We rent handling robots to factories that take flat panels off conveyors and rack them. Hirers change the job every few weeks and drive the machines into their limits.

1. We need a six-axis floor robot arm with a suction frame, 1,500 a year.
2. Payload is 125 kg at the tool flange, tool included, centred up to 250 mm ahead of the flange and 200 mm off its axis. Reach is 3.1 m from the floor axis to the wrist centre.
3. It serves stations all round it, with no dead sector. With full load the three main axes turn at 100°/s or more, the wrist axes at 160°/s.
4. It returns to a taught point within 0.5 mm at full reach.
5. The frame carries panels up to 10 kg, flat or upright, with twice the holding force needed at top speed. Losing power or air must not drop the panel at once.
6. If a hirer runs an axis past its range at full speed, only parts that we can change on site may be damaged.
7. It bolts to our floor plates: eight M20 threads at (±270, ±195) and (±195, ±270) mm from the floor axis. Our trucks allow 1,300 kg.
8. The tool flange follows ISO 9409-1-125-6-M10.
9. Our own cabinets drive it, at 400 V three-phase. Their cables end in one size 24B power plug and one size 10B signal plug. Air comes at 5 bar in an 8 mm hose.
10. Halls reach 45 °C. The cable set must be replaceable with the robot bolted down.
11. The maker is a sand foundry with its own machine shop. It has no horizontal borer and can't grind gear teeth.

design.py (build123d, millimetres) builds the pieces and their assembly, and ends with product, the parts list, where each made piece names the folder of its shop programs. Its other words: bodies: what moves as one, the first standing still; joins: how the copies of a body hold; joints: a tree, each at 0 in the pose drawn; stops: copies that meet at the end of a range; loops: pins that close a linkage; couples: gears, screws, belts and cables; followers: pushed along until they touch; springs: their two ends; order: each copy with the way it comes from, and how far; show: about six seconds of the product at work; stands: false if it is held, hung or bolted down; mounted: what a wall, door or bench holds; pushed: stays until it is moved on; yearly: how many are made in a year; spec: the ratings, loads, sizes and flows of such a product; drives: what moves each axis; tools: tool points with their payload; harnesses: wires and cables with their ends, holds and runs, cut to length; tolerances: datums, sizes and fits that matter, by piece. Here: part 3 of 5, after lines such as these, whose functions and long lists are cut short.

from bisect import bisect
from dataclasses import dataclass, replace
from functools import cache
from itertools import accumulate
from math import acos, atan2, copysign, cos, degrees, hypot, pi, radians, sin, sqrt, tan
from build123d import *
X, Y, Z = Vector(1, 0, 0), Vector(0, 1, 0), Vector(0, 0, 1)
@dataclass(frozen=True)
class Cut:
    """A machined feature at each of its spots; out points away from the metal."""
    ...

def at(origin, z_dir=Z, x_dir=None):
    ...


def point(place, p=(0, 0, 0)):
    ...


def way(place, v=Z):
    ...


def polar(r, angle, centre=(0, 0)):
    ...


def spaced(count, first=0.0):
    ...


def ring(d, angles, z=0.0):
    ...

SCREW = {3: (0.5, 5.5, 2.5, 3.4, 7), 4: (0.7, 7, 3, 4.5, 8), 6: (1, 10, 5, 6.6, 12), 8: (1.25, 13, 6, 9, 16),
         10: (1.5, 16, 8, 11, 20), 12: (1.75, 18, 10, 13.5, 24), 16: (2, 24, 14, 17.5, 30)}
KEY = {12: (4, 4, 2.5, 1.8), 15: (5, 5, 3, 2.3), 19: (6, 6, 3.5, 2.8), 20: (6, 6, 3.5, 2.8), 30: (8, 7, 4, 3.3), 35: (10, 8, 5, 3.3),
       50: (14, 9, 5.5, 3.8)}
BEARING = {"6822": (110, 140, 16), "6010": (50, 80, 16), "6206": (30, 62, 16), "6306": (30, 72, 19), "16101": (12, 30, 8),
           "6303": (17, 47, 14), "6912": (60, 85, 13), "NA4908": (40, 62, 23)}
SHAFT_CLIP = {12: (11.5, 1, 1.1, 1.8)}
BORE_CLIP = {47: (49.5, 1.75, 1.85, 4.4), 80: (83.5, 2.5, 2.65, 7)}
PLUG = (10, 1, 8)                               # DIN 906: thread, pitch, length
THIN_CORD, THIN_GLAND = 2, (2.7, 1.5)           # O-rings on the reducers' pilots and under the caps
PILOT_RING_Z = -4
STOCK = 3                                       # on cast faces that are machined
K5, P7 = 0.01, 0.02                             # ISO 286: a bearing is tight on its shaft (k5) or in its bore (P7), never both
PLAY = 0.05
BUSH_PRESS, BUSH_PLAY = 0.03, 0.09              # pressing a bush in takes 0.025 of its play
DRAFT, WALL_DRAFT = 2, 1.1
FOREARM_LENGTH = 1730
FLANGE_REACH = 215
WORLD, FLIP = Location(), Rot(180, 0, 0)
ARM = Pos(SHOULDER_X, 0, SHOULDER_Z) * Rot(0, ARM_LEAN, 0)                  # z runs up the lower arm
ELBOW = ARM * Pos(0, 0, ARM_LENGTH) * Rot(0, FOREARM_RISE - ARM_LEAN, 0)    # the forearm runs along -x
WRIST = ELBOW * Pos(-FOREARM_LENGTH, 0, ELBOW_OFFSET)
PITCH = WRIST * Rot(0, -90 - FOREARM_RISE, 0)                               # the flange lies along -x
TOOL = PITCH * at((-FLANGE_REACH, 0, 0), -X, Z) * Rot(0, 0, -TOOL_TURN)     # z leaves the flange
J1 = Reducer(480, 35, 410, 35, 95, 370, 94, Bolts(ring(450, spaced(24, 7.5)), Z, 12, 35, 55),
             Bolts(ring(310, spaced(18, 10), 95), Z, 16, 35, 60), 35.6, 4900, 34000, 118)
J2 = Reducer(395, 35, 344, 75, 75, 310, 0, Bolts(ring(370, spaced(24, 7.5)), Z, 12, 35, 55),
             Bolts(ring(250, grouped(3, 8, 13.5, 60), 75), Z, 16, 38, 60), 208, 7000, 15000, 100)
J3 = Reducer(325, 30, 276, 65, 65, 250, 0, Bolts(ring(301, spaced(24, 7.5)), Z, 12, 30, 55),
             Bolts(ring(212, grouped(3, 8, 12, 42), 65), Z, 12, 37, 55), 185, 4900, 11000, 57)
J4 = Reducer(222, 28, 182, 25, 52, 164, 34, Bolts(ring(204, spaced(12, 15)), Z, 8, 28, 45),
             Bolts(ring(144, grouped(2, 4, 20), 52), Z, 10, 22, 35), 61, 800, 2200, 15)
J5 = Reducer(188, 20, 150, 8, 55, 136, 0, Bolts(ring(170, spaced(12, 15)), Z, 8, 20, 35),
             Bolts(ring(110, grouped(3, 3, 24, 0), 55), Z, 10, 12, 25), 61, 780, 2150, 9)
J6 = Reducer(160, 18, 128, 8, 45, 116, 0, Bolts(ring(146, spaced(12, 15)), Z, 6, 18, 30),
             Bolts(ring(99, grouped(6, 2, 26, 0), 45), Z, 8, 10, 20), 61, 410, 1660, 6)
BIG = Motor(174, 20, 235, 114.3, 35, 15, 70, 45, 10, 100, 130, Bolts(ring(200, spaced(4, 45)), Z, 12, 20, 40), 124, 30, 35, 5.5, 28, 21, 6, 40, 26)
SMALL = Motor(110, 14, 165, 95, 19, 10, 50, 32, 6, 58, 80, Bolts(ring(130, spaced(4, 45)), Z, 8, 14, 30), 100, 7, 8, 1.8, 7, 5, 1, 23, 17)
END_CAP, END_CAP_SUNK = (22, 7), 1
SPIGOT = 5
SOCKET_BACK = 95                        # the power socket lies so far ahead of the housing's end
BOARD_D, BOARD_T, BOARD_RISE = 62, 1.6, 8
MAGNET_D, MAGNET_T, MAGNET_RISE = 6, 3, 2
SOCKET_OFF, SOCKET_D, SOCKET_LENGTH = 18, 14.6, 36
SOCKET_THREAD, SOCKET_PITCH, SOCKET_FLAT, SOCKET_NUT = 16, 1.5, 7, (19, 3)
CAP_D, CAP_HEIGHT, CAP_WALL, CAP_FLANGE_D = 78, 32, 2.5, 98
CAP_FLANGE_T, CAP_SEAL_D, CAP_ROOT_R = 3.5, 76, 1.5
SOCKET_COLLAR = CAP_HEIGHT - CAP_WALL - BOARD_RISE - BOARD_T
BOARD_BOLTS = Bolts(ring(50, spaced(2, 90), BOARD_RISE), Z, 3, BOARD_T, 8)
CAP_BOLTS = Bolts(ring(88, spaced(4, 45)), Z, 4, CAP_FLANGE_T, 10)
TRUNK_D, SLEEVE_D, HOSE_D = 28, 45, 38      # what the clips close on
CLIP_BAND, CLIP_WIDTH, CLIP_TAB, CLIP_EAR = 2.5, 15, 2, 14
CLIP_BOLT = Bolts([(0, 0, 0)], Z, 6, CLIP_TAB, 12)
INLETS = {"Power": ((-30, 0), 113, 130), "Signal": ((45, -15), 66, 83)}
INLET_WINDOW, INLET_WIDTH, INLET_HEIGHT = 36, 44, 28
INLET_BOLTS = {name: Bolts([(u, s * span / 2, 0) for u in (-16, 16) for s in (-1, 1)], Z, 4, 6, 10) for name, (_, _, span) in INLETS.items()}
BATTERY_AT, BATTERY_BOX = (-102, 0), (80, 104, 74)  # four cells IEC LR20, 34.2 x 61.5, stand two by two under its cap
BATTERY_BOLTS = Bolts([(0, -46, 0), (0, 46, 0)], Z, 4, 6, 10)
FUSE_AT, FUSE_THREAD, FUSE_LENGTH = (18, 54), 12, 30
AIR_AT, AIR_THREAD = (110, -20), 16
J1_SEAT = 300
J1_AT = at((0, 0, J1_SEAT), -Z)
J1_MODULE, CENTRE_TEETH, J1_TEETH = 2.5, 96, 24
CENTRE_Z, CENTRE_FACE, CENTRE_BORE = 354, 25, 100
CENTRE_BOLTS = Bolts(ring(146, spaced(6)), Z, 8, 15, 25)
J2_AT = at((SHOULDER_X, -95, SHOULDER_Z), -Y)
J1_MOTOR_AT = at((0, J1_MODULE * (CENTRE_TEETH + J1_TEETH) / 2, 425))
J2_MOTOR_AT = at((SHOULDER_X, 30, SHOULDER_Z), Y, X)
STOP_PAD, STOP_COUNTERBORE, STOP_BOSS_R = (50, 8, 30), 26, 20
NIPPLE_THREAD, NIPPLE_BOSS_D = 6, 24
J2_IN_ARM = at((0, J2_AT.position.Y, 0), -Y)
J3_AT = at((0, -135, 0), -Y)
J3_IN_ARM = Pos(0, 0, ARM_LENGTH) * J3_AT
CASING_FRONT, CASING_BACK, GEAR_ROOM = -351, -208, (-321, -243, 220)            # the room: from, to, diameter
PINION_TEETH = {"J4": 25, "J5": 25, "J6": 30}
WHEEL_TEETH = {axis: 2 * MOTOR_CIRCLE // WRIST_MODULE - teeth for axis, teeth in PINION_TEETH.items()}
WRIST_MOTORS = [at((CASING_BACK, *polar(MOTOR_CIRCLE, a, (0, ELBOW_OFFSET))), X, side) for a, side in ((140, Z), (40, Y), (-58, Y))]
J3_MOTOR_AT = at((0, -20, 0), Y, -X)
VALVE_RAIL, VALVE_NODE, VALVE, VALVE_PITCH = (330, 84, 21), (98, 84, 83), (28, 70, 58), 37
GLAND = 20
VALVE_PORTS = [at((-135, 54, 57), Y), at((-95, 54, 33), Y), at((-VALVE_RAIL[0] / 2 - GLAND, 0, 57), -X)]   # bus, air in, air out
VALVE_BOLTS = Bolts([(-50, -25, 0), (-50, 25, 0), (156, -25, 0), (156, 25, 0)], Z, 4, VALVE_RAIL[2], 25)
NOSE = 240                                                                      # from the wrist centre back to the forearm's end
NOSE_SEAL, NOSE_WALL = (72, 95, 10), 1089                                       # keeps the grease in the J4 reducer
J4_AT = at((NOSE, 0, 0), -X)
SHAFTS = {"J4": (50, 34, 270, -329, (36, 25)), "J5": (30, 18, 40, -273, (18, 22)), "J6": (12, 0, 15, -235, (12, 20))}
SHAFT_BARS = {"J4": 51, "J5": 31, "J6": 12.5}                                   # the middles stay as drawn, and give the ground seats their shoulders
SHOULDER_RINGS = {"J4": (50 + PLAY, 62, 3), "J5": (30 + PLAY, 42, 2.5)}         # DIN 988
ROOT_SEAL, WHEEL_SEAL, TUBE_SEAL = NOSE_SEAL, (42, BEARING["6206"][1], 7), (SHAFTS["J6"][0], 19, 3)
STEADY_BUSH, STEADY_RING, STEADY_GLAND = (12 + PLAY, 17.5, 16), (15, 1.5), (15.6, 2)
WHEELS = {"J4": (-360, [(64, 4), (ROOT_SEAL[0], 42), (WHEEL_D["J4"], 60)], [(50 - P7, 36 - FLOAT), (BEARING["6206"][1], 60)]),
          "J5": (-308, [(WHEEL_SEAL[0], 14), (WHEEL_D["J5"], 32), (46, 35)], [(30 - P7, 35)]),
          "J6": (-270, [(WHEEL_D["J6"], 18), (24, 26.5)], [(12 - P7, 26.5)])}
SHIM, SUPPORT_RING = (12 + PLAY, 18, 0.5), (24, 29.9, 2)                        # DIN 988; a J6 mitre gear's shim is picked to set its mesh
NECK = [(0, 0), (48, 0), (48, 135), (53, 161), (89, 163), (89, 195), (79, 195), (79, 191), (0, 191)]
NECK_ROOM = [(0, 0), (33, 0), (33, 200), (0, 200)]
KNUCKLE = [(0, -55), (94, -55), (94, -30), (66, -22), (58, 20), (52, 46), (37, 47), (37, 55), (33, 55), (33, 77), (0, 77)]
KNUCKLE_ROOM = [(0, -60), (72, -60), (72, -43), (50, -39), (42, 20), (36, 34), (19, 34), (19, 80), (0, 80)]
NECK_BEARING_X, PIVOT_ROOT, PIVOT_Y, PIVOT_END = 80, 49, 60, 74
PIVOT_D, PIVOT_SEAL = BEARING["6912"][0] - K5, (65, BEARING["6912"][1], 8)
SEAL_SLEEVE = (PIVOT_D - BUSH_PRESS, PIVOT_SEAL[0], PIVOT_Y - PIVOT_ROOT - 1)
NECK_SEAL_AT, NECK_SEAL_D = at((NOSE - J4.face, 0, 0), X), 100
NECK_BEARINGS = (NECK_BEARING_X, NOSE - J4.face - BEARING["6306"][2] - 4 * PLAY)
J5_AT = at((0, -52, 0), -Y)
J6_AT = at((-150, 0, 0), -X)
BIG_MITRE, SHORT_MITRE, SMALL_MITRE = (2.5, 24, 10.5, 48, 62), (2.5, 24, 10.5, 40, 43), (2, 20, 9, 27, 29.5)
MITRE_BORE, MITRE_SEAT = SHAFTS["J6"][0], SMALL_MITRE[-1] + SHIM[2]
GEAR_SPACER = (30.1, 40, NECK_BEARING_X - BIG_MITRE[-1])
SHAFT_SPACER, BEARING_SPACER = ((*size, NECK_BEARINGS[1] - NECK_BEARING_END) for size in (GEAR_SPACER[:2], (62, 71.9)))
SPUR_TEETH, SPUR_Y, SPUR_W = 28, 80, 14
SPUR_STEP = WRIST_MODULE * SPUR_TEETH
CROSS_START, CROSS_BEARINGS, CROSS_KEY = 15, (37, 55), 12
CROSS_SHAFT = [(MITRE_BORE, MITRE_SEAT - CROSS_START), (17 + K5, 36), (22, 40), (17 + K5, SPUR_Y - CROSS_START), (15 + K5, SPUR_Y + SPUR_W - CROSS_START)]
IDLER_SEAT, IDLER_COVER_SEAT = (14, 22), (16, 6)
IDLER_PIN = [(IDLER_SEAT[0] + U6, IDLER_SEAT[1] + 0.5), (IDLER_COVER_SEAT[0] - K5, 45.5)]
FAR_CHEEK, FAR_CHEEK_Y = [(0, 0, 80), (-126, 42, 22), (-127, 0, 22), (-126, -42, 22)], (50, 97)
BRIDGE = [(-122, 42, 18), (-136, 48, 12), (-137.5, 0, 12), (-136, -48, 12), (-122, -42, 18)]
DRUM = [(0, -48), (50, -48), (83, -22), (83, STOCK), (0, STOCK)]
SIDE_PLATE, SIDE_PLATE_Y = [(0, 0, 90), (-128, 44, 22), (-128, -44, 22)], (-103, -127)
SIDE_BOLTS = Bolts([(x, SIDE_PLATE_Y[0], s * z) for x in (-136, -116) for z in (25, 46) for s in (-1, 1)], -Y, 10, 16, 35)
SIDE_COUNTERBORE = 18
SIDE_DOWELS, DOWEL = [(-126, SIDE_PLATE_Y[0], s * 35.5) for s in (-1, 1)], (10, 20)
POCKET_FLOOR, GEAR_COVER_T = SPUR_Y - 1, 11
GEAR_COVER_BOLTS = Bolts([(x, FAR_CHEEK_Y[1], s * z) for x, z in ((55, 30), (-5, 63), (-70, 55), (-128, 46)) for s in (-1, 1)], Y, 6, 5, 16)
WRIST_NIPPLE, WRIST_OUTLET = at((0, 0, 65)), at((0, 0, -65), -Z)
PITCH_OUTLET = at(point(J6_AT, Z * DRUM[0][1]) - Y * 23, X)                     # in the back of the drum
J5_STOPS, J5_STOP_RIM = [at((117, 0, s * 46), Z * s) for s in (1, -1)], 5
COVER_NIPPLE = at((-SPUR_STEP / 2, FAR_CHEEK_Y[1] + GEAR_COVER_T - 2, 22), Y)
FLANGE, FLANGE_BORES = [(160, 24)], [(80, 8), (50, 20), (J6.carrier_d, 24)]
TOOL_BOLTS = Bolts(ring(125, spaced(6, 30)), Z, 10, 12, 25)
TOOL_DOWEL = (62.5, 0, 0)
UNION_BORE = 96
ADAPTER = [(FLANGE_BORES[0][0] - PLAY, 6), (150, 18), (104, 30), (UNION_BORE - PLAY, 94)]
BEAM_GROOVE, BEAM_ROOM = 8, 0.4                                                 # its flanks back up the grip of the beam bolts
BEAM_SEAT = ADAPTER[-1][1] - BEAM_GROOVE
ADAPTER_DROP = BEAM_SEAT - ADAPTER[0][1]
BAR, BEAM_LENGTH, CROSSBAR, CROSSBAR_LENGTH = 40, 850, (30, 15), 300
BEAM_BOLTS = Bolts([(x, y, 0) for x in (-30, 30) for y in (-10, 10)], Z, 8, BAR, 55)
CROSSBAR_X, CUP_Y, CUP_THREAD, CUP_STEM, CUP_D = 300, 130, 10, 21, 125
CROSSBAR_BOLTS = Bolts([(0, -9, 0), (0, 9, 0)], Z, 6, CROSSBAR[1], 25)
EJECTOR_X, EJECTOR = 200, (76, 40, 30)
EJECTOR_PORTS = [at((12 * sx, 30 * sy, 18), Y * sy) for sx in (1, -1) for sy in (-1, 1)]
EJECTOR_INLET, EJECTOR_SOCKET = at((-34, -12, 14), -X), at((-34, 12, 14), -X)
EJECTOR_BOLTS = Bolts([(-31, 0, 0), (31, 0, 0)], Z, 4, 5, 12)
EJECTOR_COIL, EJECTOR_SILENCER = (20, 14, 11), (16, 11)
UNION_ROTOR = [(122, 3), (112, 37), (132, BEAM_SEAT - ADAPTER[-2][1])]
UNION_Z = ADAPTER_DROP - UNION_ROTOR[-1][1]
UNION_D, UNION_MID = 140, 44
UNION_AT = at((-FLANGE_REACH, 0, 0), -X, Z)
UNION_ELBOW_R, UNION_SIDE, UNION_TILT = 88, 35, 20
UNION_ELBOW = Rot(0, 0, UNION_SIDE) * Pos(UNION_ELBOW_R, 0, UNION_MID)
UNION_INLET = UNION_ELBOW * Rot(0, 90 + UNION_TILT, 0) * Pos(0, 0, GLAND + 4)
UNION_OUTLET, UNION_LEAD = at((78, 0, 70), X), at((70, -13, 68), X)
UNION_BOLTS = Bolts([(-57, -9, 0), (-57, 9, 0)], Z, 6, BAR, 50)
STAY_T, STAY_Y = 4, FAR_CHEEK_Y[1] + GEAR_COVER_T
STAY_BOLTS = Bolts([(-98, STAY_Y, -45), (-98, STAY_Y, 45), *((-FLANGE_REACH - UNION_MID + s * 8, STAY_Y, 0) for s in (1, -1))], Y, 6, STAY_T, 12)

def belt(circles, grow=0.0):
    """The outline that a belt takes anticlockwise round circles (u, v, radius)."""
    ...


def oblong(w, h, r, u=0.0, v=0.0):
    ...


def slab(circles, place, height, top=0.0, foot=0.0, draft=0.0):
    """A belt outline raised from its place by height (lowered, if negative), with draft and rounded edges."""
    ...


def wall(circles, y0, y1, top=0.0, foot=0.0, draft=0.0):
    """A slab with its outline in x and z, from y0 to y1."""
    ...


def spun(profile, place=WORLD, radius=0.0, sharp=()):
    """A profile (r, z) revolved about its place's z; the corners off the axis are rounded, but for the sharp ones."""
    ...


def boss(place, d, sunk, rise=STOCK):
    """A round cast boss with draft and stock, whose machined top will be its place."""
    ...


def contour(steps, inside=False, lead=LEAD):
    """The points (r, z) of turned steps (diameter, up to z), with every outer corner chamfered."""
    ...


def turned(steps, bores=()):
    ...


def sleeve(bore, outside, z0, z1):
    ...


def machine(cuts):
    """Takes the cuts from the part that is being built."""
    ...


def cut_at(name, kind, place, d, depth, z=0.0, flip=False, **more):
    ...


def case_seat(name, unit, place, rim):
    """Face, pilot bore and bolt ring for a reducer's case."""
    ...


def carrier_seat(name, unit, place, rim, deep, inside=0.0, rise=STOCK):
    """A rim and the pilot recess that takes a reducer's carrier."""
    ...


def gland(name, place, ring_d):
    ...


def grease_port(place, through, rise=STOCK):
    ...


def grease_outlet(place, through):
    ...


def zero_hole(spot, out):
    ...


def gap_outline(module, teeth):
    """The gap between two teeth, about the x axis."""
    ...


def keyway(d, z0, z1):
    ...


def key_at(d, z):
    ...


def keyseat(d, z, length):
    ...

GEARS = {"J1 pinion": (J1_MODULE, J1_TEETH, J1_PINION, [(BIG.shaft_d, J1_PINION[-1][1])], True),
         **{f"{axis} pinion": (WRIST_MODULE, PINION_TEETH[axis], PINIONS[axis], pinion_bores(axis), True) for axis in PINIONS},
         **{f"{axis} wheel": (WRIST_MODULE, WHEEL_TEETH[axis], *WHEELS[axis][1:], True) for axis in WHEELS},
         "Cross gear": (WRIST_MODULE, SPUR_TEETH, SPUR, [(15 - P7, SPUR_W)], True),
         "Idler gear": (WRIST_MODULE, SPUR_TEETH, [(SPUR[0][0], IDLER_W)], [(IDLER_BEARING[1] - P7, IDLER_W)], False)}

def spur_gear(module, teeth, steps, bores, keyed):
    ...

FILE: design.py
def shaft_length(axis):
    return FOREARM_LENGTH + SHAFTS[axis][3] - SHAFTS[axis][2]


def shaft_keys(axis):
    """Middle and length of the front and the rear key; J6 runs on into a bearing."""
    front, rear = SHAFTS[axis][4]
    return [(front / 2 + 1.25, front), (shaft_length(axis) - rear / 2 - (12 if axis == "J6" else 2), rear)]


def shaft_cuts(axis):
    return [keyseat(SHAFTS[axis][0], *key) for key in shaft_keys(axis)]


# From the wrist centre: where the bearings on the shafts begin
J4_BEARING_X = FOREARM_LENGTH + WHEELS["J4"][0] - BEARING["6010"][2]
J5_REAR_X = FOREARM_LENGTH + WHEELS["J5"][0] - BEARING["6206"][2]
J6_REAR_X = FOREARM_LENGTH + GEAR_ROOM[1]
J6_BODY = [shaft_length("J6") * k // 3 for k in (1, 2)]
# From the wrist centre: each shaft's two shoulders
SHOULDERS = {"J4": (SHAFTS["J4"][2] + 45, J4_BEARING_X - SHOULDER_RINGS["J4"][2]),
             "J5": (NECK_BEARINGS[1] + BEARING["6306"][2] + SHOULDER_RINGS["J5"][2], J5_REAR_X - SHOULDER_RINGS["J5"][2]),
             "J6": [SHAFTS["J6"][2] + z for z in J6_BODY]}
# Circlips place the J6 shaft's front bearing and its wheel: the face that each gives, and the side of it on which the clip lies
J6_CLIPS = [(MITRE_SEAT + BEARING["16101"][2], 1), (FOREARM_LENGTH + WHEELS["J6"][0], -1)]


def shaft_steps(axis):
    d, _, front, _, _ = SHAFTS[axis]
    seat = d if axis == "J6" else d + K5
    return [(seat, SHOULDERS[axis][0] - front), (SHAFT_BARS[axis], SHOULDERS[axis][1] - front), (seat, shaft_length(axis))]


def j6_grooves():
    """Diameter, from and to of each circlip groove."""
    d, _, front, _, _ = SHAFTS["J6"]
    groove, _, width, _ = SHAFT_CLIP[d]
    return [(groove, *sorted((x - front, x - front + side * width))) for x, side in J6_CLIPS]


def drive_shaft(axis, grooves=()):
    bore = SHAFTS[axis][1]
    with BuildPart() as shaft:
        add(spun([(0, 0), *contour(shaft_steps(axis), lead=0.3), (0, shaft_length(axis))]))
        if bore:
            Hole(bore / 2)
        for groove, z0, z1 in grooves:
            add(sleeve(groove, SHAFT_BARS[axis], z0, z1), mode=Mode.SUBTRACT)
        machine(shaft_cuts(axis))
    return shaft.part


def make_j4_shaft():
    return drive_shaft("J4")


def tube_seal_seat():
    """The profile (r, z) in the J5 tube's rear end; its cone leads the steady bushes' O-rings in."""
    end, (_, d, width) = shaft_length("J5"), TUBE_SEAL
    return [(SHAFTS["J5"][1] / 2, end - width - 2), (d / 2, end - width), (d / 2, end)]


def make_j5_shaft():
    profile = tube_seal_seat()
    with BuildPart() as shaft:
        add(drive_shaft("J5"))
        add(spun([(0, profile[0][1]), *profile, (0, profile[-1][1])]), mode=Mode.SUBTRACT)
    return shaft.part


def make_j6_shaft():
    return drive_shaft("J6", j6_grooves())


def make_j4_wheel():
    return spur_gear(*GEARS["J4 wheel"])


def make_j5_wheel():
    return spur_gear(*GEARS["J5 wheel"])


def make_j6_wheel():
    return spur_gear(*GEARS["J6 wheel"])


def make_j4_pinion():
    return spur_gear(*GEARS["J4 pinion"])


def make_j5_pinion():
    return spur_gear(*GEARS["J5 pinion"])


def make_j6_pinion():
    return spur_gear(*GEARS["J6 pinion"])


def tube_steps(bore, outside, length):
    return [(outside, length)], [(bore, length)]


def turned_tube(size):
    with BuildPart() as tube:
        add(turned(*tube_steps(*size)))
    return tube.part


STEADY_GROOVE = (STEADY_GLAND[0], *((STEADY_BUSH[2] + s * STEADY_GLAND[1]) / 2 for s in (-1, 1)))


def make_steady_bush():
    groove, z0, z1 = STEADY_GROOVE
    with BuildPart() as bush:
        add(turned(*tube_steps(*STEADY_BUSH)))
        add(sleeve(groove, STEADY_BUSH[1] + 1, z0, z1), mode=Mode.SUBTRACT)
    return bush.part


def make_seal_sleeve():
    return turned_tube(SEAL_SLEEVE)


def make_shaft_spacer():
    return turned_tube(SHAFT_SPACER)


def make_gear_spacer():
    return turned_tube(GEAR_SPACER)


def make_bearing_spacer():
    return turned_tube(BEARING_SPACER)


# ================================================================ wrist

def cross_bores(x, mouth, floor, inside):
    """The seat of a cross shaft's two bearings, its circlip groove, and the way for its mitre gear."""
    d, w = BEARING["6303"][1:]
    groove, _, width, _ = BORE_CLIP[d]
    return [Cut("cross shaft bearings", "bore", [(x, mouth, 0)], Y, d, mouth - CROSS_BEARINGS[0], inside=inside, fit=True),
            Cut("mitre gear way", "bore", [(x, CROSS_BEARINGS[0], 0)], Y, 43.5, CROSS_BEARINGS[0] - floor, inside=inside),
            Cut("circlip groove", "groove", [(x, CROSS_BEARINGS[1] + w + width, 0)], Y, groove, width, inside=d)]


HOUSING_CUTS = [
    *carrier_seat("J4 carrier", J4, J4_AT, 184, 4, 66),
    gland("J4 carrier", NECK_SEAL_AT, NECK_SEAL_D),
    cut_at("J5 shaft bearing", "bore", J4_AT, BEARING["6306"][1], NOSE - J4.face - NECK_BEARING_X, J4.face, True, inside=66, fit=True),
    cut_at("bolt seat", "back", J4_AT, 184, STOCK + 2, J4.face + J4.carrier_bolts.grip, island=124),
    J4.carrier_bolts.moved(J4_AT).holes_from_joint("J4 carrier bolts"),
    *case_seat("J5 case", J5, J5_AT, 194),
    Cut("pivot end", "face", [(0, PIVOT_END, 0)], Y, 72, STOCK, inside=34),
    Cut("pivot", "face", [(0, PIVOT_ROOT, 0)], Y, 102, PIVOT_END - PIVOT_ROOT + STOCK, island=PIVOT_D, fit=True),
    *cross_bores(0, PIVOT_END, 32, 34),
]
HOUSING_HOLES = [*grease_port(WRIST_NIPPLE, 22)[1:], *grease_outlet(WRIST_OUTLET, 22), zero_hole((178, 0, 89), Z), zero_hole((0, -41, 94), Z)]


def housing_skin():
    with BuildPart() as housing:
        add(spun(NECK, at((0, 0, 0), X, Z), 6, sharp=(1, 4, 5, 6, 7)))
        add(spun(KNUCKLE, at((0, 0, 0), Y, -X), 6, sharp=(1, 6, 7, 8, 9)))
        add([boss(place, NIPPLE_BOSS_D - 4, 10, 0) for place in (WRIST_NIPPLE, WRIST_OUTLET)])
        for place in J5_STOPS:
            add(slab(oblong(STOP_PAD[0] + 16, STOP_PAD[2] + 14, 9), place * Pos(0, 0, J5_STOP_RIM), -14, draft=-2 * DRAFT))
            add(slab(oblong(STOP_PAD[0] + 4, STOP_PAD[2] + 4, 5), place, J5_STOP_RIM + 4, draft=-2 * DRAFT), mode=Mode.SUBTRACT)
    return housing.part


def housing_room():
    return spun(NECK_ROOM, at((0, 0, 0), X, Z)) + spun(KNUCKLE_ROOM, at((0, 0, 0), Y, -X))


def make_wrist_housing():
    with BuildPart() as housing:
        add(housing_skin())
        add(housing_room(), mode=Mode.SUBTRACT)
        machine(HOUSING_CUTS + HOUSING_HOLES)
    return housing.part

PITCH_CUTS = [
    Cut("cover face", "slot", [(0, FAR_CHEEK_Y[1], 0), (-100, FAR_CHEEK_Y[1], 0)], Y, 166, STOCK),
    Cut("gear pocket", "slot", [(0, POCKET_FLOOR, 0), (-2 * SPUR_STEP, POCKET_FLOOR, 0)], Y, 64, FAR_CHEEK_Y[1] - POCKET_FLOOR),
    *cross_bores(-2 * SPUR_STEP, POCKET_FLOOR, 8, 0),
    Cut("idler pin seat", "bore", [(-SPUR_STEP, POCKET_FLOOR, 0)], Y, *IDLER_SEAT, fit=True),
    GEAR_COVER_BOLTS.taps("cover screws"),
    Cut("pivot bearing", "bore", [(0, FAR_CHEEK_Y[0], 0)], -Y, BEARING["6912"][1] - P7, PIVOT_Y - FAR_CHEEK_Y[0] + BEARING["6912"][2], inside=76, fit=True),
    Cut("side plate seat", "slot", [(-126, SIDE_PLATE_Y[0], s * 45) for s in (-1, 1)], -Y, 60, STOCK),
    SIDE_BOLTS.taps("side plate bolts"),
    Cut("dowels", "ream", SIDE_DOWELS, -Y, DOWEL[0], DOWEL[1] / 2),
    cut_at("J6 case face", "face", J6_AT, 172, STOCK, inside=46),
    cut_at("J6 case pilot", "bore", J6_AT, J6.pilot_d, J6.back + 1, inside=46, fit=True),
    J6.case_bolts.moved(J6_AT).taps("J6 case bolt ring"),
]
PITCH_HOLES = [*grease_outlet(PITCH_OUTLET, 20), zero_hole((-141, 0, -83), -Z)]


def pitch_skin():
    with BuildPart() as pitch:
        add(wall(FAR_CHEEK, FAR_CHEEK_Y[1] + STOCK, FAR_CHEEK_Y[0], top=10))
        add(wall(BRIDGE, SIDE_PLATE_Y[0] - STOCK, FAR_CHEEK_Y[0] + 15))
        add(spun(DRUM, J6_AT * Rot(0, 0, 90), 10, sharp=(3,)))
        add(spun([(0, -14), (30, -14), (30, 60), (0, 60)], at((-2 * SPUR_STEP, 0, 0), Y, -X), 12))
    return pitch.part


def pitch_room():
    with BuildPart() as room:
        add([at((0, 0, 0), Y) * sleeve(0, 76, 40, 110), at((-2 * SPUR_STEP, 0, 0), Y) * sleeve(0, 33, 11, 110), J6_AT * sleeve(0, 50, -34, 10)])
        add(wall([(0, 0, 29), (-2 * SPUR_STEP, 0, 29)], POCKET_FLOOR + STOCK, FAR_CHEEK_Y[1] + 2 * STOCK, foot=3))
    return room.part


def make_pitch_body():
    with BuildPart() as pitch:
        add(pitch_skin())
        add(pitch_room(), mode=Mode.SUBTRACT)
        machine(PITCH_CUTS + PITCH_HOLES)
    return pitch.part


SIDE_CUTS = [
    Cut("bridge seat", "slot", [(-126, SIDE_PLATE_Y[0], s * 70) for s in (-1, 1)], Y, 54, STOCK),
    *carrier_seat("J5 carrier", J5, J5_AT, 146, 4),
    Cut("dowels", "ream", SIDE_DOWELS, Y, DOWEL[0], DOWEL[1] / 2 + 1),
    J5.carrier_bolts.moved(J5_AT).spot_faces("carrier counterbores", 8),
    J5.carrier_bolts.moved(J5_AT).holes("carrier bolts"),
    replace(SIDE_BOLTS.spot_faces("bridge counterbores", 8), d=SIDE_COUNTERBORE),
    SIDE_BOLTS.holes("bridge bolts"),
    zero_hole((0, -113, 90), Z),
]


def side_casting():
    return wall(SIDE_PLATE, SIDE_PLATE_Y[0] + STOCK, SIDE_PLATE_Y[1], top=8, draft=2 * DRAFT)


def make_side_plate():
    with BuildPart() as plate:
        add(side_casting())
        machine(SIDE_CUTS)
    return plate.part


# The joint face is closed with flange sealant, which isn't drawn
GEAR_COVER_CUTS = [Cut("joint face", "slot", [(0, FAR_CHEEK_Y[1], 0), (-100, FAR_CHEEK_Y[1], 0)], -Y, 166, STOCK),
                   Cut("idler pin seat", "bore", [(-SPUR_STEP, FAR_CHEEK_Y[1], 0)], -Y, *IDLER_COVER_SEAT, fit=True),
                   GEAR_COVER_BOLTS.spot_faces("counterbores", 6), GEAR_COVER_BOLTS.holes("screw holes"), *grease_port(COVER_NIPPLE, 0, 2)[:2],
                   replace(STAY_BOLTS, spots=STAY_BOLTS.spots[:2]).taps("torque stay screws")]


def gear_cover_casting():
    return wall(FAR_CHEEK, FAR_CHEEK_Y[1] - STOCK, FAR_CHEEK_Y[1] + GEAR_COVER_T, top=6, draft=2 * DRAFT)


def make_gear_cover():
    with BuildPart() as cover:
        add(gear_cover_casting())
        machine(GEAR_COVER_CUTS)
    return cover.part


CROSS_KEYS = {"Mitre key": (MITRE_BORE, 7.25), "Cross key": (15, CROSS_SHAFT[-1][1] - 7.25)}
CROSS_CUTS = [keyseat(d, z, CROSS_KEY) for d, z in CROSS_KEYS.values()]


def make_cross_shaft():
    with BuildPart() as shaft:
        add(turned(CROSS_SHAFT))
        machine(CROSS_CUTS)
    return shaft.part


def make_cross_gear():
    return spur_gear(*GEARS["Cross gear"])


IDLER_VENT = [Cut("vent", "hole", [(0, 0, 0)], -Z, 5, IDLER_PIN[-1][1] + 1)]


def make_idler_pin():
    with BuildPart() as pin:
        add(turned(IDLER_PIN))
        machine(IDLER_VENT)
    return pin.part


def make_idler_gear():
    return spur_gear(*GEARS["Idler gear"])


FLANGE_BOLTS = J6.carrier_bolts.moved(at((0, 0, FLANGE_REACH + J6_AT.position.X), -Z))
FLANGE_CUTS = [FLANGE_BOLTS.spot_faces("counterbores", 10), FLANGE_BOLTS.holes("carrier bolts"), TOOL_BOLTS.moved(FLIP).taps("tool threads"),
               Cut("pin hole", "ream", [TOOL_DOWEL], -Z, DOWEL[0], DOWEL[1] / 2)]
FLANGE_ZERO = [zero_hole((-FLANGE[0][0] / 2, 0, FLANGE[0][1] / 2), -X)]


def make_tool_flange():
    with BuildPart() as flange:
        add(turned(FLANGE, FLANGE_BORES))
        machine(FLANGE_CUTS + FLANGE_ZERO)
    return flange.part


# ================================================================ encoders

def make_encoder_board():
    with BuildPart() as board:
        with BuildSketch():
            Circle(BOARD_D / 2)
            with Locations(*[(p.X, p.Y) for p in BOARD_BOLTS.spots]):
                Circle(1.6, mode=Mode.SUBTRACT)
        extrude(amount=BOARD_T)
    return board.part


def cap_dome(inset):
    r, top = CAP_D / 2 - inset, CAP_HEIGHT - inset
    return spun([(0, 0), (r, 0), (r - top * tan(radians(2 * DRAFT)), top), (0, top)], radius=6 - inset, sharp=(1,))


def cap_gland():
    middle, (width, depth) = CAP_SEAL_D + THIN_CORD, THIN_GLAND
    return sleeve(middle - width, middle + width, 0, depth)


def make_encoder_cap():
    with BuildPart() as cap:
        add(cap_dome(0))
        with BuildSketch():
            Circle(CAP_FLANGE_D / 2)
        extrude(amount=CAP_FLANGE_T, taper=DRAFT)
        fillet(cap.edges().filter_by(GeomType.CIRCLE).group_by(Axis.Z)[1].sort_by(SortBy.RADIUS)[0], CAP_ROOT_R)
        add([cap_dome(CAP_WALL), cap_gland()], mode=Mode.SUBTRACT)
        with Locations(*CAP_BOLTS.spots):
            Hole(SCREW[CAP_BOLTS.size][3] / 2)
        with BuildSketch(Plane((SOCKET_OFF, 0, CAP_HEIGHT))):     # the flat takes the torque of the plug's nut
            Circle(SOCKET_THREAD / 2 + 0.2)
            split(bisect_by=Plane.YZ.offset(-SOCKET_FLAT - 0.2))
        extrude(amount=-CAP_WALL, mode=Mode.SUBTRACT)
    return cap.part


# ================================================================ gripper

ADAPTER_AT = Pos(0, 0, -ADAPTER[0][1])
ADAPTER_CUTS = [TOOL_BOLTS.moved(ADAPTER_AT.inverse()).holes_from_joint("flange bolts"),
                Cut("pin hole", "ream", [point(ADAPTER_AT.inverse(), TOOL_DOWEL)], -Z, DOWEL[0], 13),
                Cut("beam groove", "slot", [(s * UNION_BORE / 2, 0, BEAM_SEAT) for s in (-1, 1)], Z, BAR + BEAM_ROOM, BEAM_GROOVE),
                BEAM_BOLTS.moved(Pos(0, 0, BEAM_SEAT)).taps("beam bolts")]


def make_gripper_adapter():
    with BuildPart() as adapter:
        add(turned(ADAPTER))
        machine(ADAPTER_CUTS)
    return adapter.part


def torque_stay_flat():
    left, right, _, tip = ((x, z) for x, _, z in STAY_BOLTS.spots)
    with BuildSketch() as flat:
        add(belt([(*corner, 10) for corner in (left, right, tip)]))
        with Locations(*((x, z) for x, _, z in STAY_BOLTS.spots)):
            Circle(SCREW[STAY_BOLTS.size][3] / 2, mode=Mode.SUBTRACT)
    return flat.sketch


def make_torque_stay():
    with BuildPart() as stay:
        extrude(torque_stay_flat(), STAY_T, dir=Z)
    return stay.part


CROSSBARS = [Pos(s * CROSSBAR_X, 0, BAR) for s in (1, -1)]
EJECTOR_AT = at((EJECTOR_X, 0, 0), -Z)
BEAM_CUTS = [*(CROSSBAR_BOLTS.moved(bar).taps("crossbar screws") for bar in CROSSBARS),
             BEAM_BOLTS.holes("adapter bolts"), UNION_BOLTS.holes("union screws"), EJECTOR_BOLTS.moved(EJECTOR_AT).taps("ejector screws")]


def make_gripper_beam():
    with BuildPart() as beam:
        Box(BEAM_LENGTH, BAR, BAR, align=(Align.CENTER, Align.CENTER, Align.MIN))
        machine(BEAM_CUTS)
    return beam.part


CUPS = [Pos(0, s * CUP_Y, CROSSBAR[1]) for s in (1, -1)]
CROSSBAR_CUTS = [CROSSBAR_BOLTS.holes("screw holes"), Cut("cup threads", "tap", [p.position for p in CUPS], Z, CUP_THREAD, CROSSBAR[1] + 3)]


def make_gripper_crossbar():
    with BuildPart() as bar:
        Box(CROSSBAR[0], CROSSBAR_LENGTH, CROSSBAR[1], align=(Align.CENTER, Align.CENTER, Align.MIN))
        machine(CROSSBAR_CUTS)
    return bar.part


# ================================================================ bought units

def reducer_layout(unit):
    """Carrier radius, half the main bearing's height, the middle, half the pin ring's width, the bearing's width, the input's radius."""
    length, r = unit.back + unit.face, unit.carrier_d / 2
    return r, 0.02 * unit.pilot_d, (unit.face - unit.back) / 2, 0.12 * length, 0.12 * length, max(0.2 * r, unit.bore / 2 + 4)


def crank_spots(unit, first=0):
    return ring(0.6 * unit.carrier_d, spaced(3, first))


def make_reducer_case(unit):
    r, race, mid, pins, wide, _ = reducer_layout(unit)
    pilot, flange, front, seat = (unit.pilot_d - PLAY) / 2, unit.flange_d / 2, unit.face - min(0.22 * unit.face + 2, 17), min(unit.back, 25)
    tail = [(pilot - 6, -unit.back), (pilot - 6, -seat)] if unit.back > seat else []
    with BuildPart() as case:
        add(spun([(r + 0.3, -unit.back), *tail, (pilot - 1, -seat), (pilot, 1 - seat), (pilot, 0), (flange - 1, 0), (flange, 1), (flange, unit.flange - 1),
                  (flange - 1, unit.flange), (pilot, unit.flange), (pilot, front), (r + 0.3, front), (r + 0.3, mid + pins + wide),
                  (r + race, mid + pins + wide),
                  (r + race, mid + pins), (r, mid + pins), (r, mid - pins), (r + race, mid - pins), (r + race, mid - pins - wide),
                  (r + 0.3, mid - pins - wide)]))
        add(sleeve(2 * (pilot - THIN_GLAND[1]), unit.pilot_d + 1, PILOT_RING_Z - THIN_GLAND[0] / 2, PILOT_RING_Z + THIN_GLAND[0] / 2), mode=Mode.SUBTRACT)
        machine([unit.case_bolts.holes("bolt ring")])
    return case.part


def make_reducer_carrier(unit):
    r, race, mid, pins, wide, core = reducer_layout(unit)
    rim, journal, gears = r - PLAY / 2, r - race - PLAY / 2, wide - unit.back
    with BuildPart() as carrier:
        add(spun([(0, mid + pins), (journal, mid + pins), (journal, mid + pins + wide + PLAY), (rim, mid + pins + wide + PLAY), (rim, unit.face - 1),
                  (rim - 1, unit.face), (0, unit.face)]))
        add(spun([(0, gears), (0.93 * r, gears), (0.93 * r, -unit.back), (rim, -unit.back), (rim, mid - pins - wide - PLAY),
                  (journal, mid - pins - wide - PLAY),
                  (journal, mid - pins), (0, mid - pins)]))
        add([Pos(p) * sleeve(0, 0.36 * r, mid - pins, mid + pins) for p in crank_spots(unit, 60)])
        add([Pos(p) * sleeve(0, 0.16 * r, -unit.back, mid + pins + 3) for p in crank_spots(unit)], mode=Mode.SUBTRACT)
        add(sleeve(0, 2 * core + PLAY, -unit.back, unit.face if unit.bore else mid + pins + wide + 1), mode=Mode.SUBTRACT)
        add(sleeve(0, 2 * core + 6, mid + pins + 2 - PLAY, mid + pins + 5 + PLAY), mode=Mode.SUBTRACT)
        add([Pos(p) * sleeve(0, unit.carrier_bolts.size, -unit.carrier_bolts.taps("").depth, 0) for p in unit.carrier_bolts.spots], mode=Mode.SUBTRACT)
        if unit is J2 or unit is J3:    # grease ways to the output face
            add([Pos(p) * sleeve(0, 12, mid, unit.face) for p in ring(0.7 * r, spaced(3))], mode=Mode.SUBTRACT)
        elif unit is J4:                # a centring recess
            add(sleeve(0, 62, unit.face - 4, unit.face), mode=Mode.SUBTRACT)
        elif unit is J5 or unit is J6:
            machine([Cut("anvil way", "bore", [(0, 0, unit.face)], Z, END_CAP[0], unit.face - mid, fit=True)])
    return carrier.part


def make_reducer_bearing(unit):
    r, race, _, _, wide, _ = reducer_layout(unit)
    with BuildPart() as bearing:
        add(sleeve(2 * (r - race), 2 * (r + race), 0, wide))
    return bearing.part


def make_reducer_disc(unit):
    r, _, _, pins, _, core = reducer_layout(unit)
    lobes, throw = 29, 0.012 * r
    with BuildPart() as disc:
        with BuildSketch(Plane.XY.offset(0.5)):
            with BuildLine():
                for k, a in enumerate(spaced(2 * lobes)):
                    ThreePointArc(*(polar(0.965 * r + h * throw * (-1) ** k, a + f * 180 / lobes, (throw, 0)) for f, h in ((0, 0), (0.5, 1), (1, 0))))
            make_face()
            Circle(core + 2, mode=Mode.SUBTRACT)
            with Locations(*crank_spots(unit, 60)):
                Circle(0.21 * r, mode=Mode.SUBTRACT)
            with Locations(*crank_spots(unit)):
                Circle(0.12 * r + throw, mode=Mode.SUBTRACT)
        extrude(amount=pins - 1, dir=Z)
    return disc.part


def make_reducer_crank(unit):
    r, _, mid, pins, wide, _ = reducer_layout(unit)
    with BuildPart() as crank:
        add(sleeve(0, 0.16 * r, 1 - unit.back, mid + pins + 3))
        add(sleeve(0, 0.58 * r, 1 - unit.back, wide - unit.back - 1))
        add([Pos(s * 0.012 * r, 0, mid) * sleeve(0, 0.24 * r, 0, s * (pins - 0.5)) for s in (1, -1)])
    return crank.part


def make_reducer_input(unit):
    r, _, mid, pins, wide, core = reducer_layout(unit)
    rear = -unit.back
    with BuildPart() as shaft:
        add(sleeve(0, 2 * core, rear, mid + pins + wide))
        add(sleeve(0, 2 * core + 5, mid + pins + 2, mid + pins + 5))
        add(sleeve(0, 0.62 * r - 1, rear, rear + wide - 1))
        if unit is J1:      # a flange and spigot for the centre gear
            top = J1_SEAT - CENTRE_Z
            add([sleeve(0, 2 * core, top, rear), sleeve(0, 166, top, top + 16), sleeve(0, CENTRE_BORE - PLAY, top - 6, top)])
            add([Pos(p) * sleeve(0, CENTRE_BOLTS.size, top, top + 16) for p in CENTRE_BOLTS.spots], mode=Mode.SUBTRACT)
        elif unit is J5 or unit is J6:      # a keyed stub for a mitre gear
            d, gap, length = (20, 1, 19) if unit is J5 else (MITRE_BORE, SHIM[2], 14)
            add([sleeve(0, d, rear - gap - length, rear), key_at(d, rear - gap - length / 2) * make_key(d, length - 1), sleeve(0, d + 6, rear - gap, rear)])
        else:               # a keyed socket for the motor's shaft or the drive tube
            d, hub, reach, deep = (SHAFTS["J4"][0], NOSE_SEAL[0], 45, 42) if unit is J4 else (BIG.shaft_d, 56, 34, 57)
            add(sleeve(0, hub, rear - reach, rear))
            add([sleeve(0, d + PLAY, rear - reach, rear - reach + deep), keyway(d, rear - reach, rear - reach + deep)], mode=Mode.SUBTRACT)
        if unit.bore:
            Hole(unit.bore / 2)
    return shaft.part


def motor_layout(motor):
    """The stator's outside, where the stack begins and ends, and where the brake does."""
    start = motor.flange + 16
    return motor.square - 16, start, start + motor.stack, motor.length - 38, motor.length - 14


def power_socket(motor):
    return Pos(motor.square / 2 + motor.plug_rise, 0, motor.length - SOCKET_BACK)


def make_motor_housing(motor):
    inside, _, _, _, end = motor_layout(motor)
    socket = power_socket(motor)
    with BuildPart() as housing:
        add(slab(oblong(motor.square, motor.square, 0.07 * motor.square), WORLD, motor.flange))
        with BuildSketch() as frame:
            Rectangle(motor.square - 2, motor.square - 2)
            chamfer(frame.vertices(), 0.28 * motor.square)
        extrude(amount=motor.length)
        add(sleeve(0, motor.spigot_d - PLAY, -SPIGOT, 0))
        add(slab(oblong(2 * motor.plug_rise + 4, 2 * motor.plug_rise, 8, -5), socket * Pos(0, 0, -48), 30, top=3, foot=3))
        add([socket * sleeve(motor.plug - 5, motor.plug, -19, 0), socket * sleeve(0, motor.plug - 8, -19, -1)])
        add([Pos(p.X, p.Y, motor.length) * sleeve(0, 6.5, 0, BOARD_RISE) for p in BOARD_BOLTS.spots])
        add([sleeve(0, inside, motor.flange, end), sleeve(0, motor.shaft_d + 6 + PLAY, -SPIGOT, motor.length)], mode=Mode.SUBTRACT)
        add([Pos(Vector(p) + Z * motor.length) * sleeve(0, b.size, -b.taps("").depth, 0) for b in (BOARD_BOLTS, CAP_BOLTS) for p in b.spots],
            mode=Mode.SUBTRACT)
        machine([motor.bolts.holes("flange holes")])
    return housing.part


def make_motor_stator(motor):
    outside, start, end, _, _ = motor_layout(motor)
    with BuildPart() as stator:
        add([sleeve(motor.rotor_d + 2, outside, start, end), sleeve(motor.rotor_d + 8, outside - 10, start - 12, end + 12)])
    return stator.part


def make_motor_brake(motor):
    outside, _, _, start, end = motor_layout(motor)
    with BuildPart() as brake:
        add(sleeve(motor.shaft_d + 16, outside, start, end))
        add(sleeve(0, 0.8 * outside + 2, start + 4.8, start + 9.2), mode=Mode.SUBTRACT)
    return brake.part


def make_motor_rotor(motor):
    outside, start, end, brake, shield = motor_layout(motor)
    with BuildPart() as rotor:
        add(Pos(0, 0, -motor.shaft) * turned([(motor.shaft_d, motor.shaft)]))
        add(sleeve(0, motor.shaft_d + 6, -motor.shoulder, motor.length + MAGNET_RISE + 1))
        add(sleeve(0, motor.shaft_d + 14, motor.flange + PLAY, shield - PLAY))
        add([sleeve(0, motor.rotor_d, start, end), sleeve(0, 0.8 * outside, brake + 5, brake + 9)])
        add(key_at(motor.shaft_d, -(motor.shaft + motor.shoulder) / 2) * make_key(motor.shaft_d, motor.key))
        add([sleeve(0, motor.end_thread, -motor.shaft, 22 - motor.shaft), sleeve(0, MAGNET_D + 0.1, motor.length + MAGNET_RISE, motor.length + 9)],
            mode=Mode.SUBTRACT)
    return rotor.part


def make_bearing_ring(size, outer):
    d, od, w = BEARING[size]
    mid, ball, edge = (d + od) / 4, min(0.13 * (od - d), 0.3 * w), 0.3
    with BuildPart() as race:
        if outer:
            lip = mid + ball / 2
            add(spun([(lip, 0), (od / 2 - edge, 0), (od / 2, edge), (od / 2, w - edge), (od / 2 - edge, w), (lip, w)]))
            add(sleeve(0, 2 * (mid + ball) + PLAY, w / 2 - ball - PLAY / 2, w / 2 + ball + PLAY / 2), mode=Mode.SUBTRACT)
        else:
            lip = mid - ball / 2
            add(spun([(lip, 0), (d / 2 + edge, 0), (d / 2, edge), (d / 2, w - edge), (d / 2 + edge, w), (lip, w)]))
            add(sleeve(2 * lip - 1, 2 * (mid + ball), w / 2 - ball, w / 2 + ball))
    return race.part


def make_bush(bore, outside, length, flange=0, thick=0):
    with BuildPart() as bush:
        add(sleeve(bore, outside, 0, length))
        if flange:
            add(sleeve(bore, flange, -thick, 0))
    return bush.part


def make_pressed_bush(bore, outside, *more):
    return make_bush(bore, outside + BUSH_PRESS, *more)


def make_lip_seal(bore, outside, width):
    """Its open side, which faces the grease, looks up."""
    shares = [(0.16, 0), (1, 0), (1, 1), (0.8, 1), (0.8, 0.3), (0.34, 0.3), (0.3, 0.9), (0.16, 0.9), (0, 0.7)]
    with BuildPart() as seal:
        add(spun([((bore + u * (outside - bore)) / 2, v * width) for u, v in shares]))
    return seal.part


def make_end_cap():
    """A rubber-covered cup; its closed side looks up."""
    d, width = END_CAP
    with BuildPart() as cap:
        add(turned([(d, width)]))
        add(sleeve(0, d - 4, 0, width - 2), mode=Mode.SUBTRACT)
    return cap.part


def make_o_ring(bore, cord):
    with BuildPart() as o_ring:
        Torus((bore + cord) / 2, cord / 2)
    return o_ring.part


def make_bore_circlip(bore):
    groove, thick, _, wide = BORE_CLIP[bore]
    with BuildPart() as clip:
        with BuildSketch():
            Circle(groove / 2)
            with Locations((0.2 * wide, 0)):
                Circle(groove / 2 - 0.8 * wide, mode=Mode.SUBTRACT)
            with Locations((groove / 2, 0)):
                Rectangle(3 * wide, 2 * wide, mode=Mode.SUBTRACT)
        extrude(amount=thick)
    return clip.part


def make_shaft_circlip(axis):
    groove, thick, _, wide = SHAFT_CLIP[SHAFTS[axis][0]]
    with BuildPart() as clip:
        with BuildSketch():
            with Locations((-0.2 * wide, 0)):
                Circle(groove / 2 + 0.8 * wide)
            Circle(groove / 2, mode=Mode.SUBTRACT)
            with Locations((groove / 2, 0)):
                Rectangle(3 * wide, wide, mode=Mode.SUBTRACT)
        extrude(amount=thick)
    return clip.part


def make_key(d, length):
    with BuildPart() as key:
        with BuildSketch():
            SlotOverall(length, KEY[d][0])
        extrude(amount=KEY[d][1])
    return key.part


def make_shaft_key(axis, end):
    return make_key(SHAFTS[axis][0], SHAFTS[axis][4][end])


def make_pin(d, length):
    with BuildPart() as pin:
        add(turned([(d, length)]))
    return pin.part


def make_mitre_gear(size, bore, keyed_from=0):
    """A straight mitre gear with its apex at the origin and its tips turned flat."""
    module, teeth, face, hub, back = size
    r, slant = module * teeth / 2, sqrt(0.5)
    small = 1 - face * slant / r
    tip, root = (r + module * slant, r - module * slant), (r - 1.6 * module * slant, r + 1.6 * module * slant)
    with BuildPart() as gap:
        outline = gap_outline(module, teeth / slant).face()
        loft([Plane((0, 0, 2 * r * f), x_dir=(1, 0, -1), z_dir=(1, 0, 1)) * outline.transform_geometry(Matrix([[f, 0, 0, 0], [0, f, 0, 0], [0, 0, f, 0]]))
              for f in (small - 0.08, 1.08)], ruled=True)
    with BuildPart() as gear:
        add(spun([(0, root[1] * small), (root[0] * small, root[1] * small), (tip[0] * small, tip[1] * small), tip, root, (hub / 2, root[1]), (hub / 2, back),
                  (0, back)]))
        add([Rot(0, 0, a) * gap.part for a in spaced(teeth, 180 / teeth)], mode=Mode.SUBTRACT)
        add([sleeve(0, bore - P7, 0, back), keyway(bore, keyed_from, back), sleeve(2 * r + 0.9 * module, 3 * r, 0, back)], mode=Mode.SUBTRACT)
    return gear.part


@cache
def make_screw(size, length):
    _, head, socket, _, _ = SCREW[size]
    r, edge = size / 2, min(0.12 * size, 0.6)
    with BuildPart() as screw:
        add(spun([(0, -length), (r - edge, -length), (r, edge - length), (r, 0), (head / 2, 0), (head / 2, 0.9 * size), (head / 2 - 0.09 * size, size),
                  (0, size)]))
        with BuildSketch(Plane.XY.offset(size)):
            RegularPolygon(socket / 2, 6, major_radius=False)
        extrude(amount=-0.55 * size, mode=Mode.SUBTRACT)
    return screw.part


def make_set_screw(size, length):
    with BuildPart() as screw:
        add(Pos(0, 0, -length) * turned([(size, length)]))
        add(hexagon(size / 2, -0.4 * size, 0), mode=Mode.SUBTRACT)
    return screw.part


def hexagon(flats, z0, z1):
    with BuildPart() as prism:
        with BuildSketch(Plane.XY.offset(z0)):
            RegularPolygon(flats / 2, 6, major_radius=False)
        extrude(amount=z1 - z0)
    return prism.part


def make_nut(thread, flats, height):
    with BuildPart() as nut:
        add(hexagon(flats, 0, height))
        Hole(thread / 2)
    return nut.part


def make_grease_plug():
    return make_set_screw(PLUG[0], PLUG[2])


def make_grease_nipple():
    with BuildPart() as nipple:
        add(spun([(0, -5), (NIPPLE_THREAD / 2, -5), (NIPPLE_THREAD / 2, 3), (2.2, 6), (3.25, 8), (2.2, 10.5), (0, 10.5)]))
        add(hexagon(7, 0, 3))
    return nipple.part


def clip_centre(d):
    return Vector(d / 2 + CLIP_EAR, 0, d / 2 + CLIP_BAND)


def make_p_clip(d):
    centre = clip_centre(d)
    with BuildPart() as clip:
        with BuildSketch(Plane.XZ):
            with Locations((-8, 0)):
                Rectangle(centre.X + 8, CLIP_TAB, align=Align.MIN)
            with Locations((centre.X, centre.Z)):
                Circle(d / 2 + CLIP_BAND - 0.1)
                Circle(d / 2, mode=Mode.SUBTRACT)
        extrude(amount=CLIP_WIDTH / 2, both=True)
        machine([CLIP_BOLT.holes("screw hole")])
    return clip.part


def make_encoder_socket():
    with BuildPart() as socket:
        add([sleeve(0, SOCKET_D, 0, SOCKET_COLLAR - 3), sleeve(0, 20, SOCKET_COLLAR - 3, SOCKET_COLLAR)])
        with BuildSketch(Plane.XY.offset(SOCKET_COLLAR)):
            Circle(SOCKET_THREAD / 2)
            split(bisect_by=Plane.YZ.offset(-SOCKET_FLAT))
        extrude(amount=SOCKET_LENGTH - 10 - SOCKET_COLLAR)
        add(sleeve(9, 12, SOCKET_LENGTH - 10, SOCKET_LENGTH))
    return socket.part


def make_inlet_socket(name):
    _, window, span = INLETS[name]
    with BuildPart() as socket:
        add([slab(oblong(INLET_WIDTH, span + 11, 4), WORLD, INLET_BOLTS[name].grip), slab(oblong(INLET_WIDTH - 1, span - 10, 6), WORLD, INLET_HEIGHT)])
        add(slab(oblong(INLET_WINDOW - 1, window - 1, 3), WORLD, -11))
        add(slab(oblong(INLET_WINDOW - 1, window - 1, 3), Pos(0, 0, INLET_HEIGHT), -14), mode=Mode.SUBTRACT)
        machine([INLET_BOLTS[name].holes("screw holes")])
    return socket.part


def make_battery_box():
    w, h, tall = BATTERY_BOX
    with BuildPart() as box:
        add([slab(oblong(w, h, 8), WORLD, BATTERY_BOLTS.grip), slab(oblong(w - 2, w - 2, 8), WORLD, tall - 12), sleeve(0, AIR_THREAD - 1, -9, 0)])
        add(slab(oblong(w, w, 9), Pos(0, 0, tall - 12), 12, top=4))
        machine([BATTERY_BOLTS.holes("screw holes")])
    return box.part


def make_fuse_holder():
    with BuildPart() as holder:
        add([sleeve(0, FUSE_THREAD, -FUSE_LENGTH, 0), sleeve(0, 16, 0, 3), sleeve(0, 13, 3, 11)])
    return holder.part


def make_air_inlet():
    with BuildPart() as fitting:
        add([hexagon(20, 0, 6), sleeve(0, AIR_THREAD, -20, 18)])
        Hole(3.5)
    return fitting.part


def make_valve_terminal():
    length, width, rail = VALVE_RAIL
    with BuildPart() as terminal:
        add(slab(oblong(length, width, 4), WORLD, rail))
        add(slab(oblong(*VALVE_NODE[:2], 4, (VALVE_NODE[0] - length) / 2), WORLD, VALVE_NODE[2], top=3))
        add([slab(oblong(*VALVE[:2], 3, VALVE_PITCH * k - 14), Pos(0, 0, rail), VALVE[2], top=2) for k in range(5)])
        add([port * sleeve(bore, d, -GLAND - 1, 0) for port, (bore, d) in zip(VALVE_PORTS, ((6, 12), (6.5, 17), (7, HOSE_D)))])
        machine([VALVE_BOLTS.holes("screw holes")])
    return terminal.part


def make_ejector():
    length, width, tall = EJECTOR
    with BuildPart() as ejector:
        add([slab(oblong(length, width, 4), WORLD, EJECTOR_BOLTS.grip), slab(oblong(length - 28, width - 1, 4), WORLD, tall, top=2)])
        add([port * sleeve(6, 11, -12, 0) for port in (EJECTOR_INLET, *EJECTOR_PORTS)])
        add(EJECTOR_SOCKET * sleeve(5, 8, -12, 0))
        add([slab(oblong(*EJECTOR_COIL[:2], 2, -11, s * 9), Pos(0, 0, tall), EJECTOR_COIL[2]) for s in (1, -1)])
        add(Pos(12, 0, tall) * sleeve(0, EJECTOR_SILENCER[0], 0, EJECTOR_SILENCER[1]))
        machine([EJECTOR_BOLTS.holes("screw holes")])
    return ejector.part


UNION_ROTOR_BOLTS = UNION_BOLTS.moved(Pos(0, 0, ADAPTER_DROP))
UNION_RING_BOLTS = replace(STAY_BOLTS, spots=STAY_BOLTS.spots[2:]).moved(UNION_AT.inverse())


def make_union_rotor():
    with BuildPart() as rotor:
        add(Pos(0, 0, UNION_Z) * turned(UNION_ROTOR, [(UNION_BORE, UNION_ROTOR[-1][1])]))
        add([UNION_OUTLET * sleeve(6, 13, -14, 0), UNION_LEAD * sleeve(0, 8, -8, 0)])
        machine([UNION_ROTOR_BOLTS.taps("beam screws")])
    return rotor.part


def make_union_ring():
    (_, first), (bore, last), _ = UNION_ROTOR
    with BuildPart() as housing:
        add(sleeve(0, UNION_D, UNION_Z + first + PLAY, UNION_Z + last - PLAY))
        add(wall(oblong(22, 30, 3, 0, UNION_MID), 0, STAY_Y))
        add(UNION_ELBOW * Rot(0, 90, 0) * sleeve(0, 24, -UNION_ELBOW_R, 10))
        add(UNION_INLET * sleeve(7, HOSE_D, -GLAND, 0))
        Hole(bore / 2 + PLAY)
        machine([UNION_RING_BOLTS.taps("torque stay screws")])
    return housing.part


def make_cup_stem():
    with BuildPart() as stem:
        add([sleeve(0, CUP_THREAD, -CUP_STEM, 0), hexagon(17, 0, 8), sleeve(0, 14, 8, 22)])
        Hole(2)
    return stem.part


def make_suction_cup():
    with BuildPart() as cup:
        add(spun([(7, 12), (16, 12), (20, 20), (CUP_D / 2, 32), (CUP_D / 2 - 1, 34), (18, 26), (2, 26), (2, 22), (7, 22)]))
    return cup.part


# ================================================================ where each copy stands, and on which body

def in_mesh(driver, driver_teeth, place, teeth, contact):
    """Turns a gear's place so that a gap meets the driver's tooth at the pitch point."""
    angle = lambda p: degrees(atan2(*tuple(point(p.inverse(), contact))[1::-1]))
    run = lambda p: way(p).cross(contact - p.position)
    phase = copysign(1, run(driver).dot(run(place))) * angle(driver) * driver_teeth / 360 + 0.5
    return place * Rot(0, 0, (angle(place) - phase * 360 / teeth) % (360 / teeth))


def spur_mesh(driver, driver_teeth, place, teeth):
    share = driver_teeth / (driver_teeth + teeth)
    return in_mesh(driver, driver_teeth, place, teeth, driver.position + (place.position - driver.position) * share)


def mitre_mesh(driver, place, size):
    return in_mesh(driver, size[1], place, size[1], driver.position + (way(driver) + way(place)) * (size[0] * size[1] / 2))


def on(body, *places):
    return [(body, place) for place in places]


def up(place, z):
    return place * Pos(0, 0, z)


AXES = ("J1", "J2", "J3", "J4", "J5", "J6")
# The unit, its place, and the bodies of its case, carrier and input
REDUCERS = {"J1": (J1, J1_AT, "turret", "base", "centre gear"), "J2": (J2, J2_AT, "turret", "lower arm", "J2 rotor"),
            "J3": (J3, ELBOW * J3_AT, "forearm", "lower arm", "J3 rotor"), "J4": (J4, WRIST * J4_AT, "forearm", "wrist", "J4 shaft"),
            "J5": (J5, WRIST * J5_AT, "wrist", "pitch body", "J5 input"), "J6": (J6, PITCH * J6_AT, "pitch body", "flange", "J6 input")}
FLANGE_AT = TOOL * FLIP
CARRIERS = {"J1": J1_AT, "J2": ARM * J2_IN_ARM, "J3": ARM * J3_IN_ARM, "J4": WRIST * J4_AT, "J5": PITCH * J5_AT,
            "J6": up(TOOL, -FLANGE_REACH - J6_AT.position.X)}

MOTORS = {"J1": (BIG, J1_MOTOR_AT, "turret"), "J2": (BIG, J2_MOTOR_AT * Rot(0, 0, -90), "turret"), "J3": (BIG, ELBOW * J3_MOTOR_AT, "forearm"),
          **{axis: (SMALL, ELBOW * place, "forearm") for axis, place in zip(SHAFTS, WRIST_MOTORS)}}
MOTOR_ENDS = {axis: up(place, motor.length) for axis, (motor, place, _) in MOTORS.items()}
SIZE_NAME = {axis: "Main" if motor is BIG else "Wrist" for axis, (motor, _, _) in MOTORS.items()}

CENTRE_AT = Pos(0, 0, CENTRE_Z)
APEX = WRIST * at((0, 0, 0), X, Z)
SHAFT_AT = {axis: up(APEX, SHAFTS[axis][2]) for axis in SHAFTS}
WHEEL_AT = {axis: up(APEX, FOREARM_LENGTH + WHEELS[axis][0]) for axis in WHEELS}
PINION_AT = {"J1": spur_mesh(CENTRE_AT, CENTRE_TEETH, up(J1_MOTOR_AT * FLIP, BIG.shoulder), J1_TEETH),
             **{axis: spur_mesh(WHEEL_AT[axis], WHEEL_TEETH[axis], up(MOTORS[axis][1] * FLIP, SMALL.shoulder), PINION_TEETH[axis]) for axis in WHEELS}}
PINION_ENDS = {axis: up(place, GEARS[f"{axis} pinion"][3][0][1]) for axis, place in PINION_AT.items()}
ROTOR_AT = {axis: up(PINION_AT[axis], -motor.shoulder) * FLIP if axis in PINION_AT else place for axis, (motor, place, _) in MOTORS.items()}
J5_MITRE_AT = mitre_mesh(APEX, WRIST * at((0, 0, 0), -Y), BIG_MITRE)
FIRST_CROSS = mitre_mesh(APEX, WRIST * at((0, 0, 0), Y), SMALL_MITRE)
IDLER_AT = spur_mesh(FIRST_CROSS, SPUR_TEETH, PITCH * at((-SPUR_STEP, 0, 0), Y), SPUR_TEETH)
SECOND_CROSS = spur_mesh(IDLER_AT, SPUR_TEETH, PITCH * at((-2 * SPUR_STEP, 0, 0), Y), SPUR_TEETH)
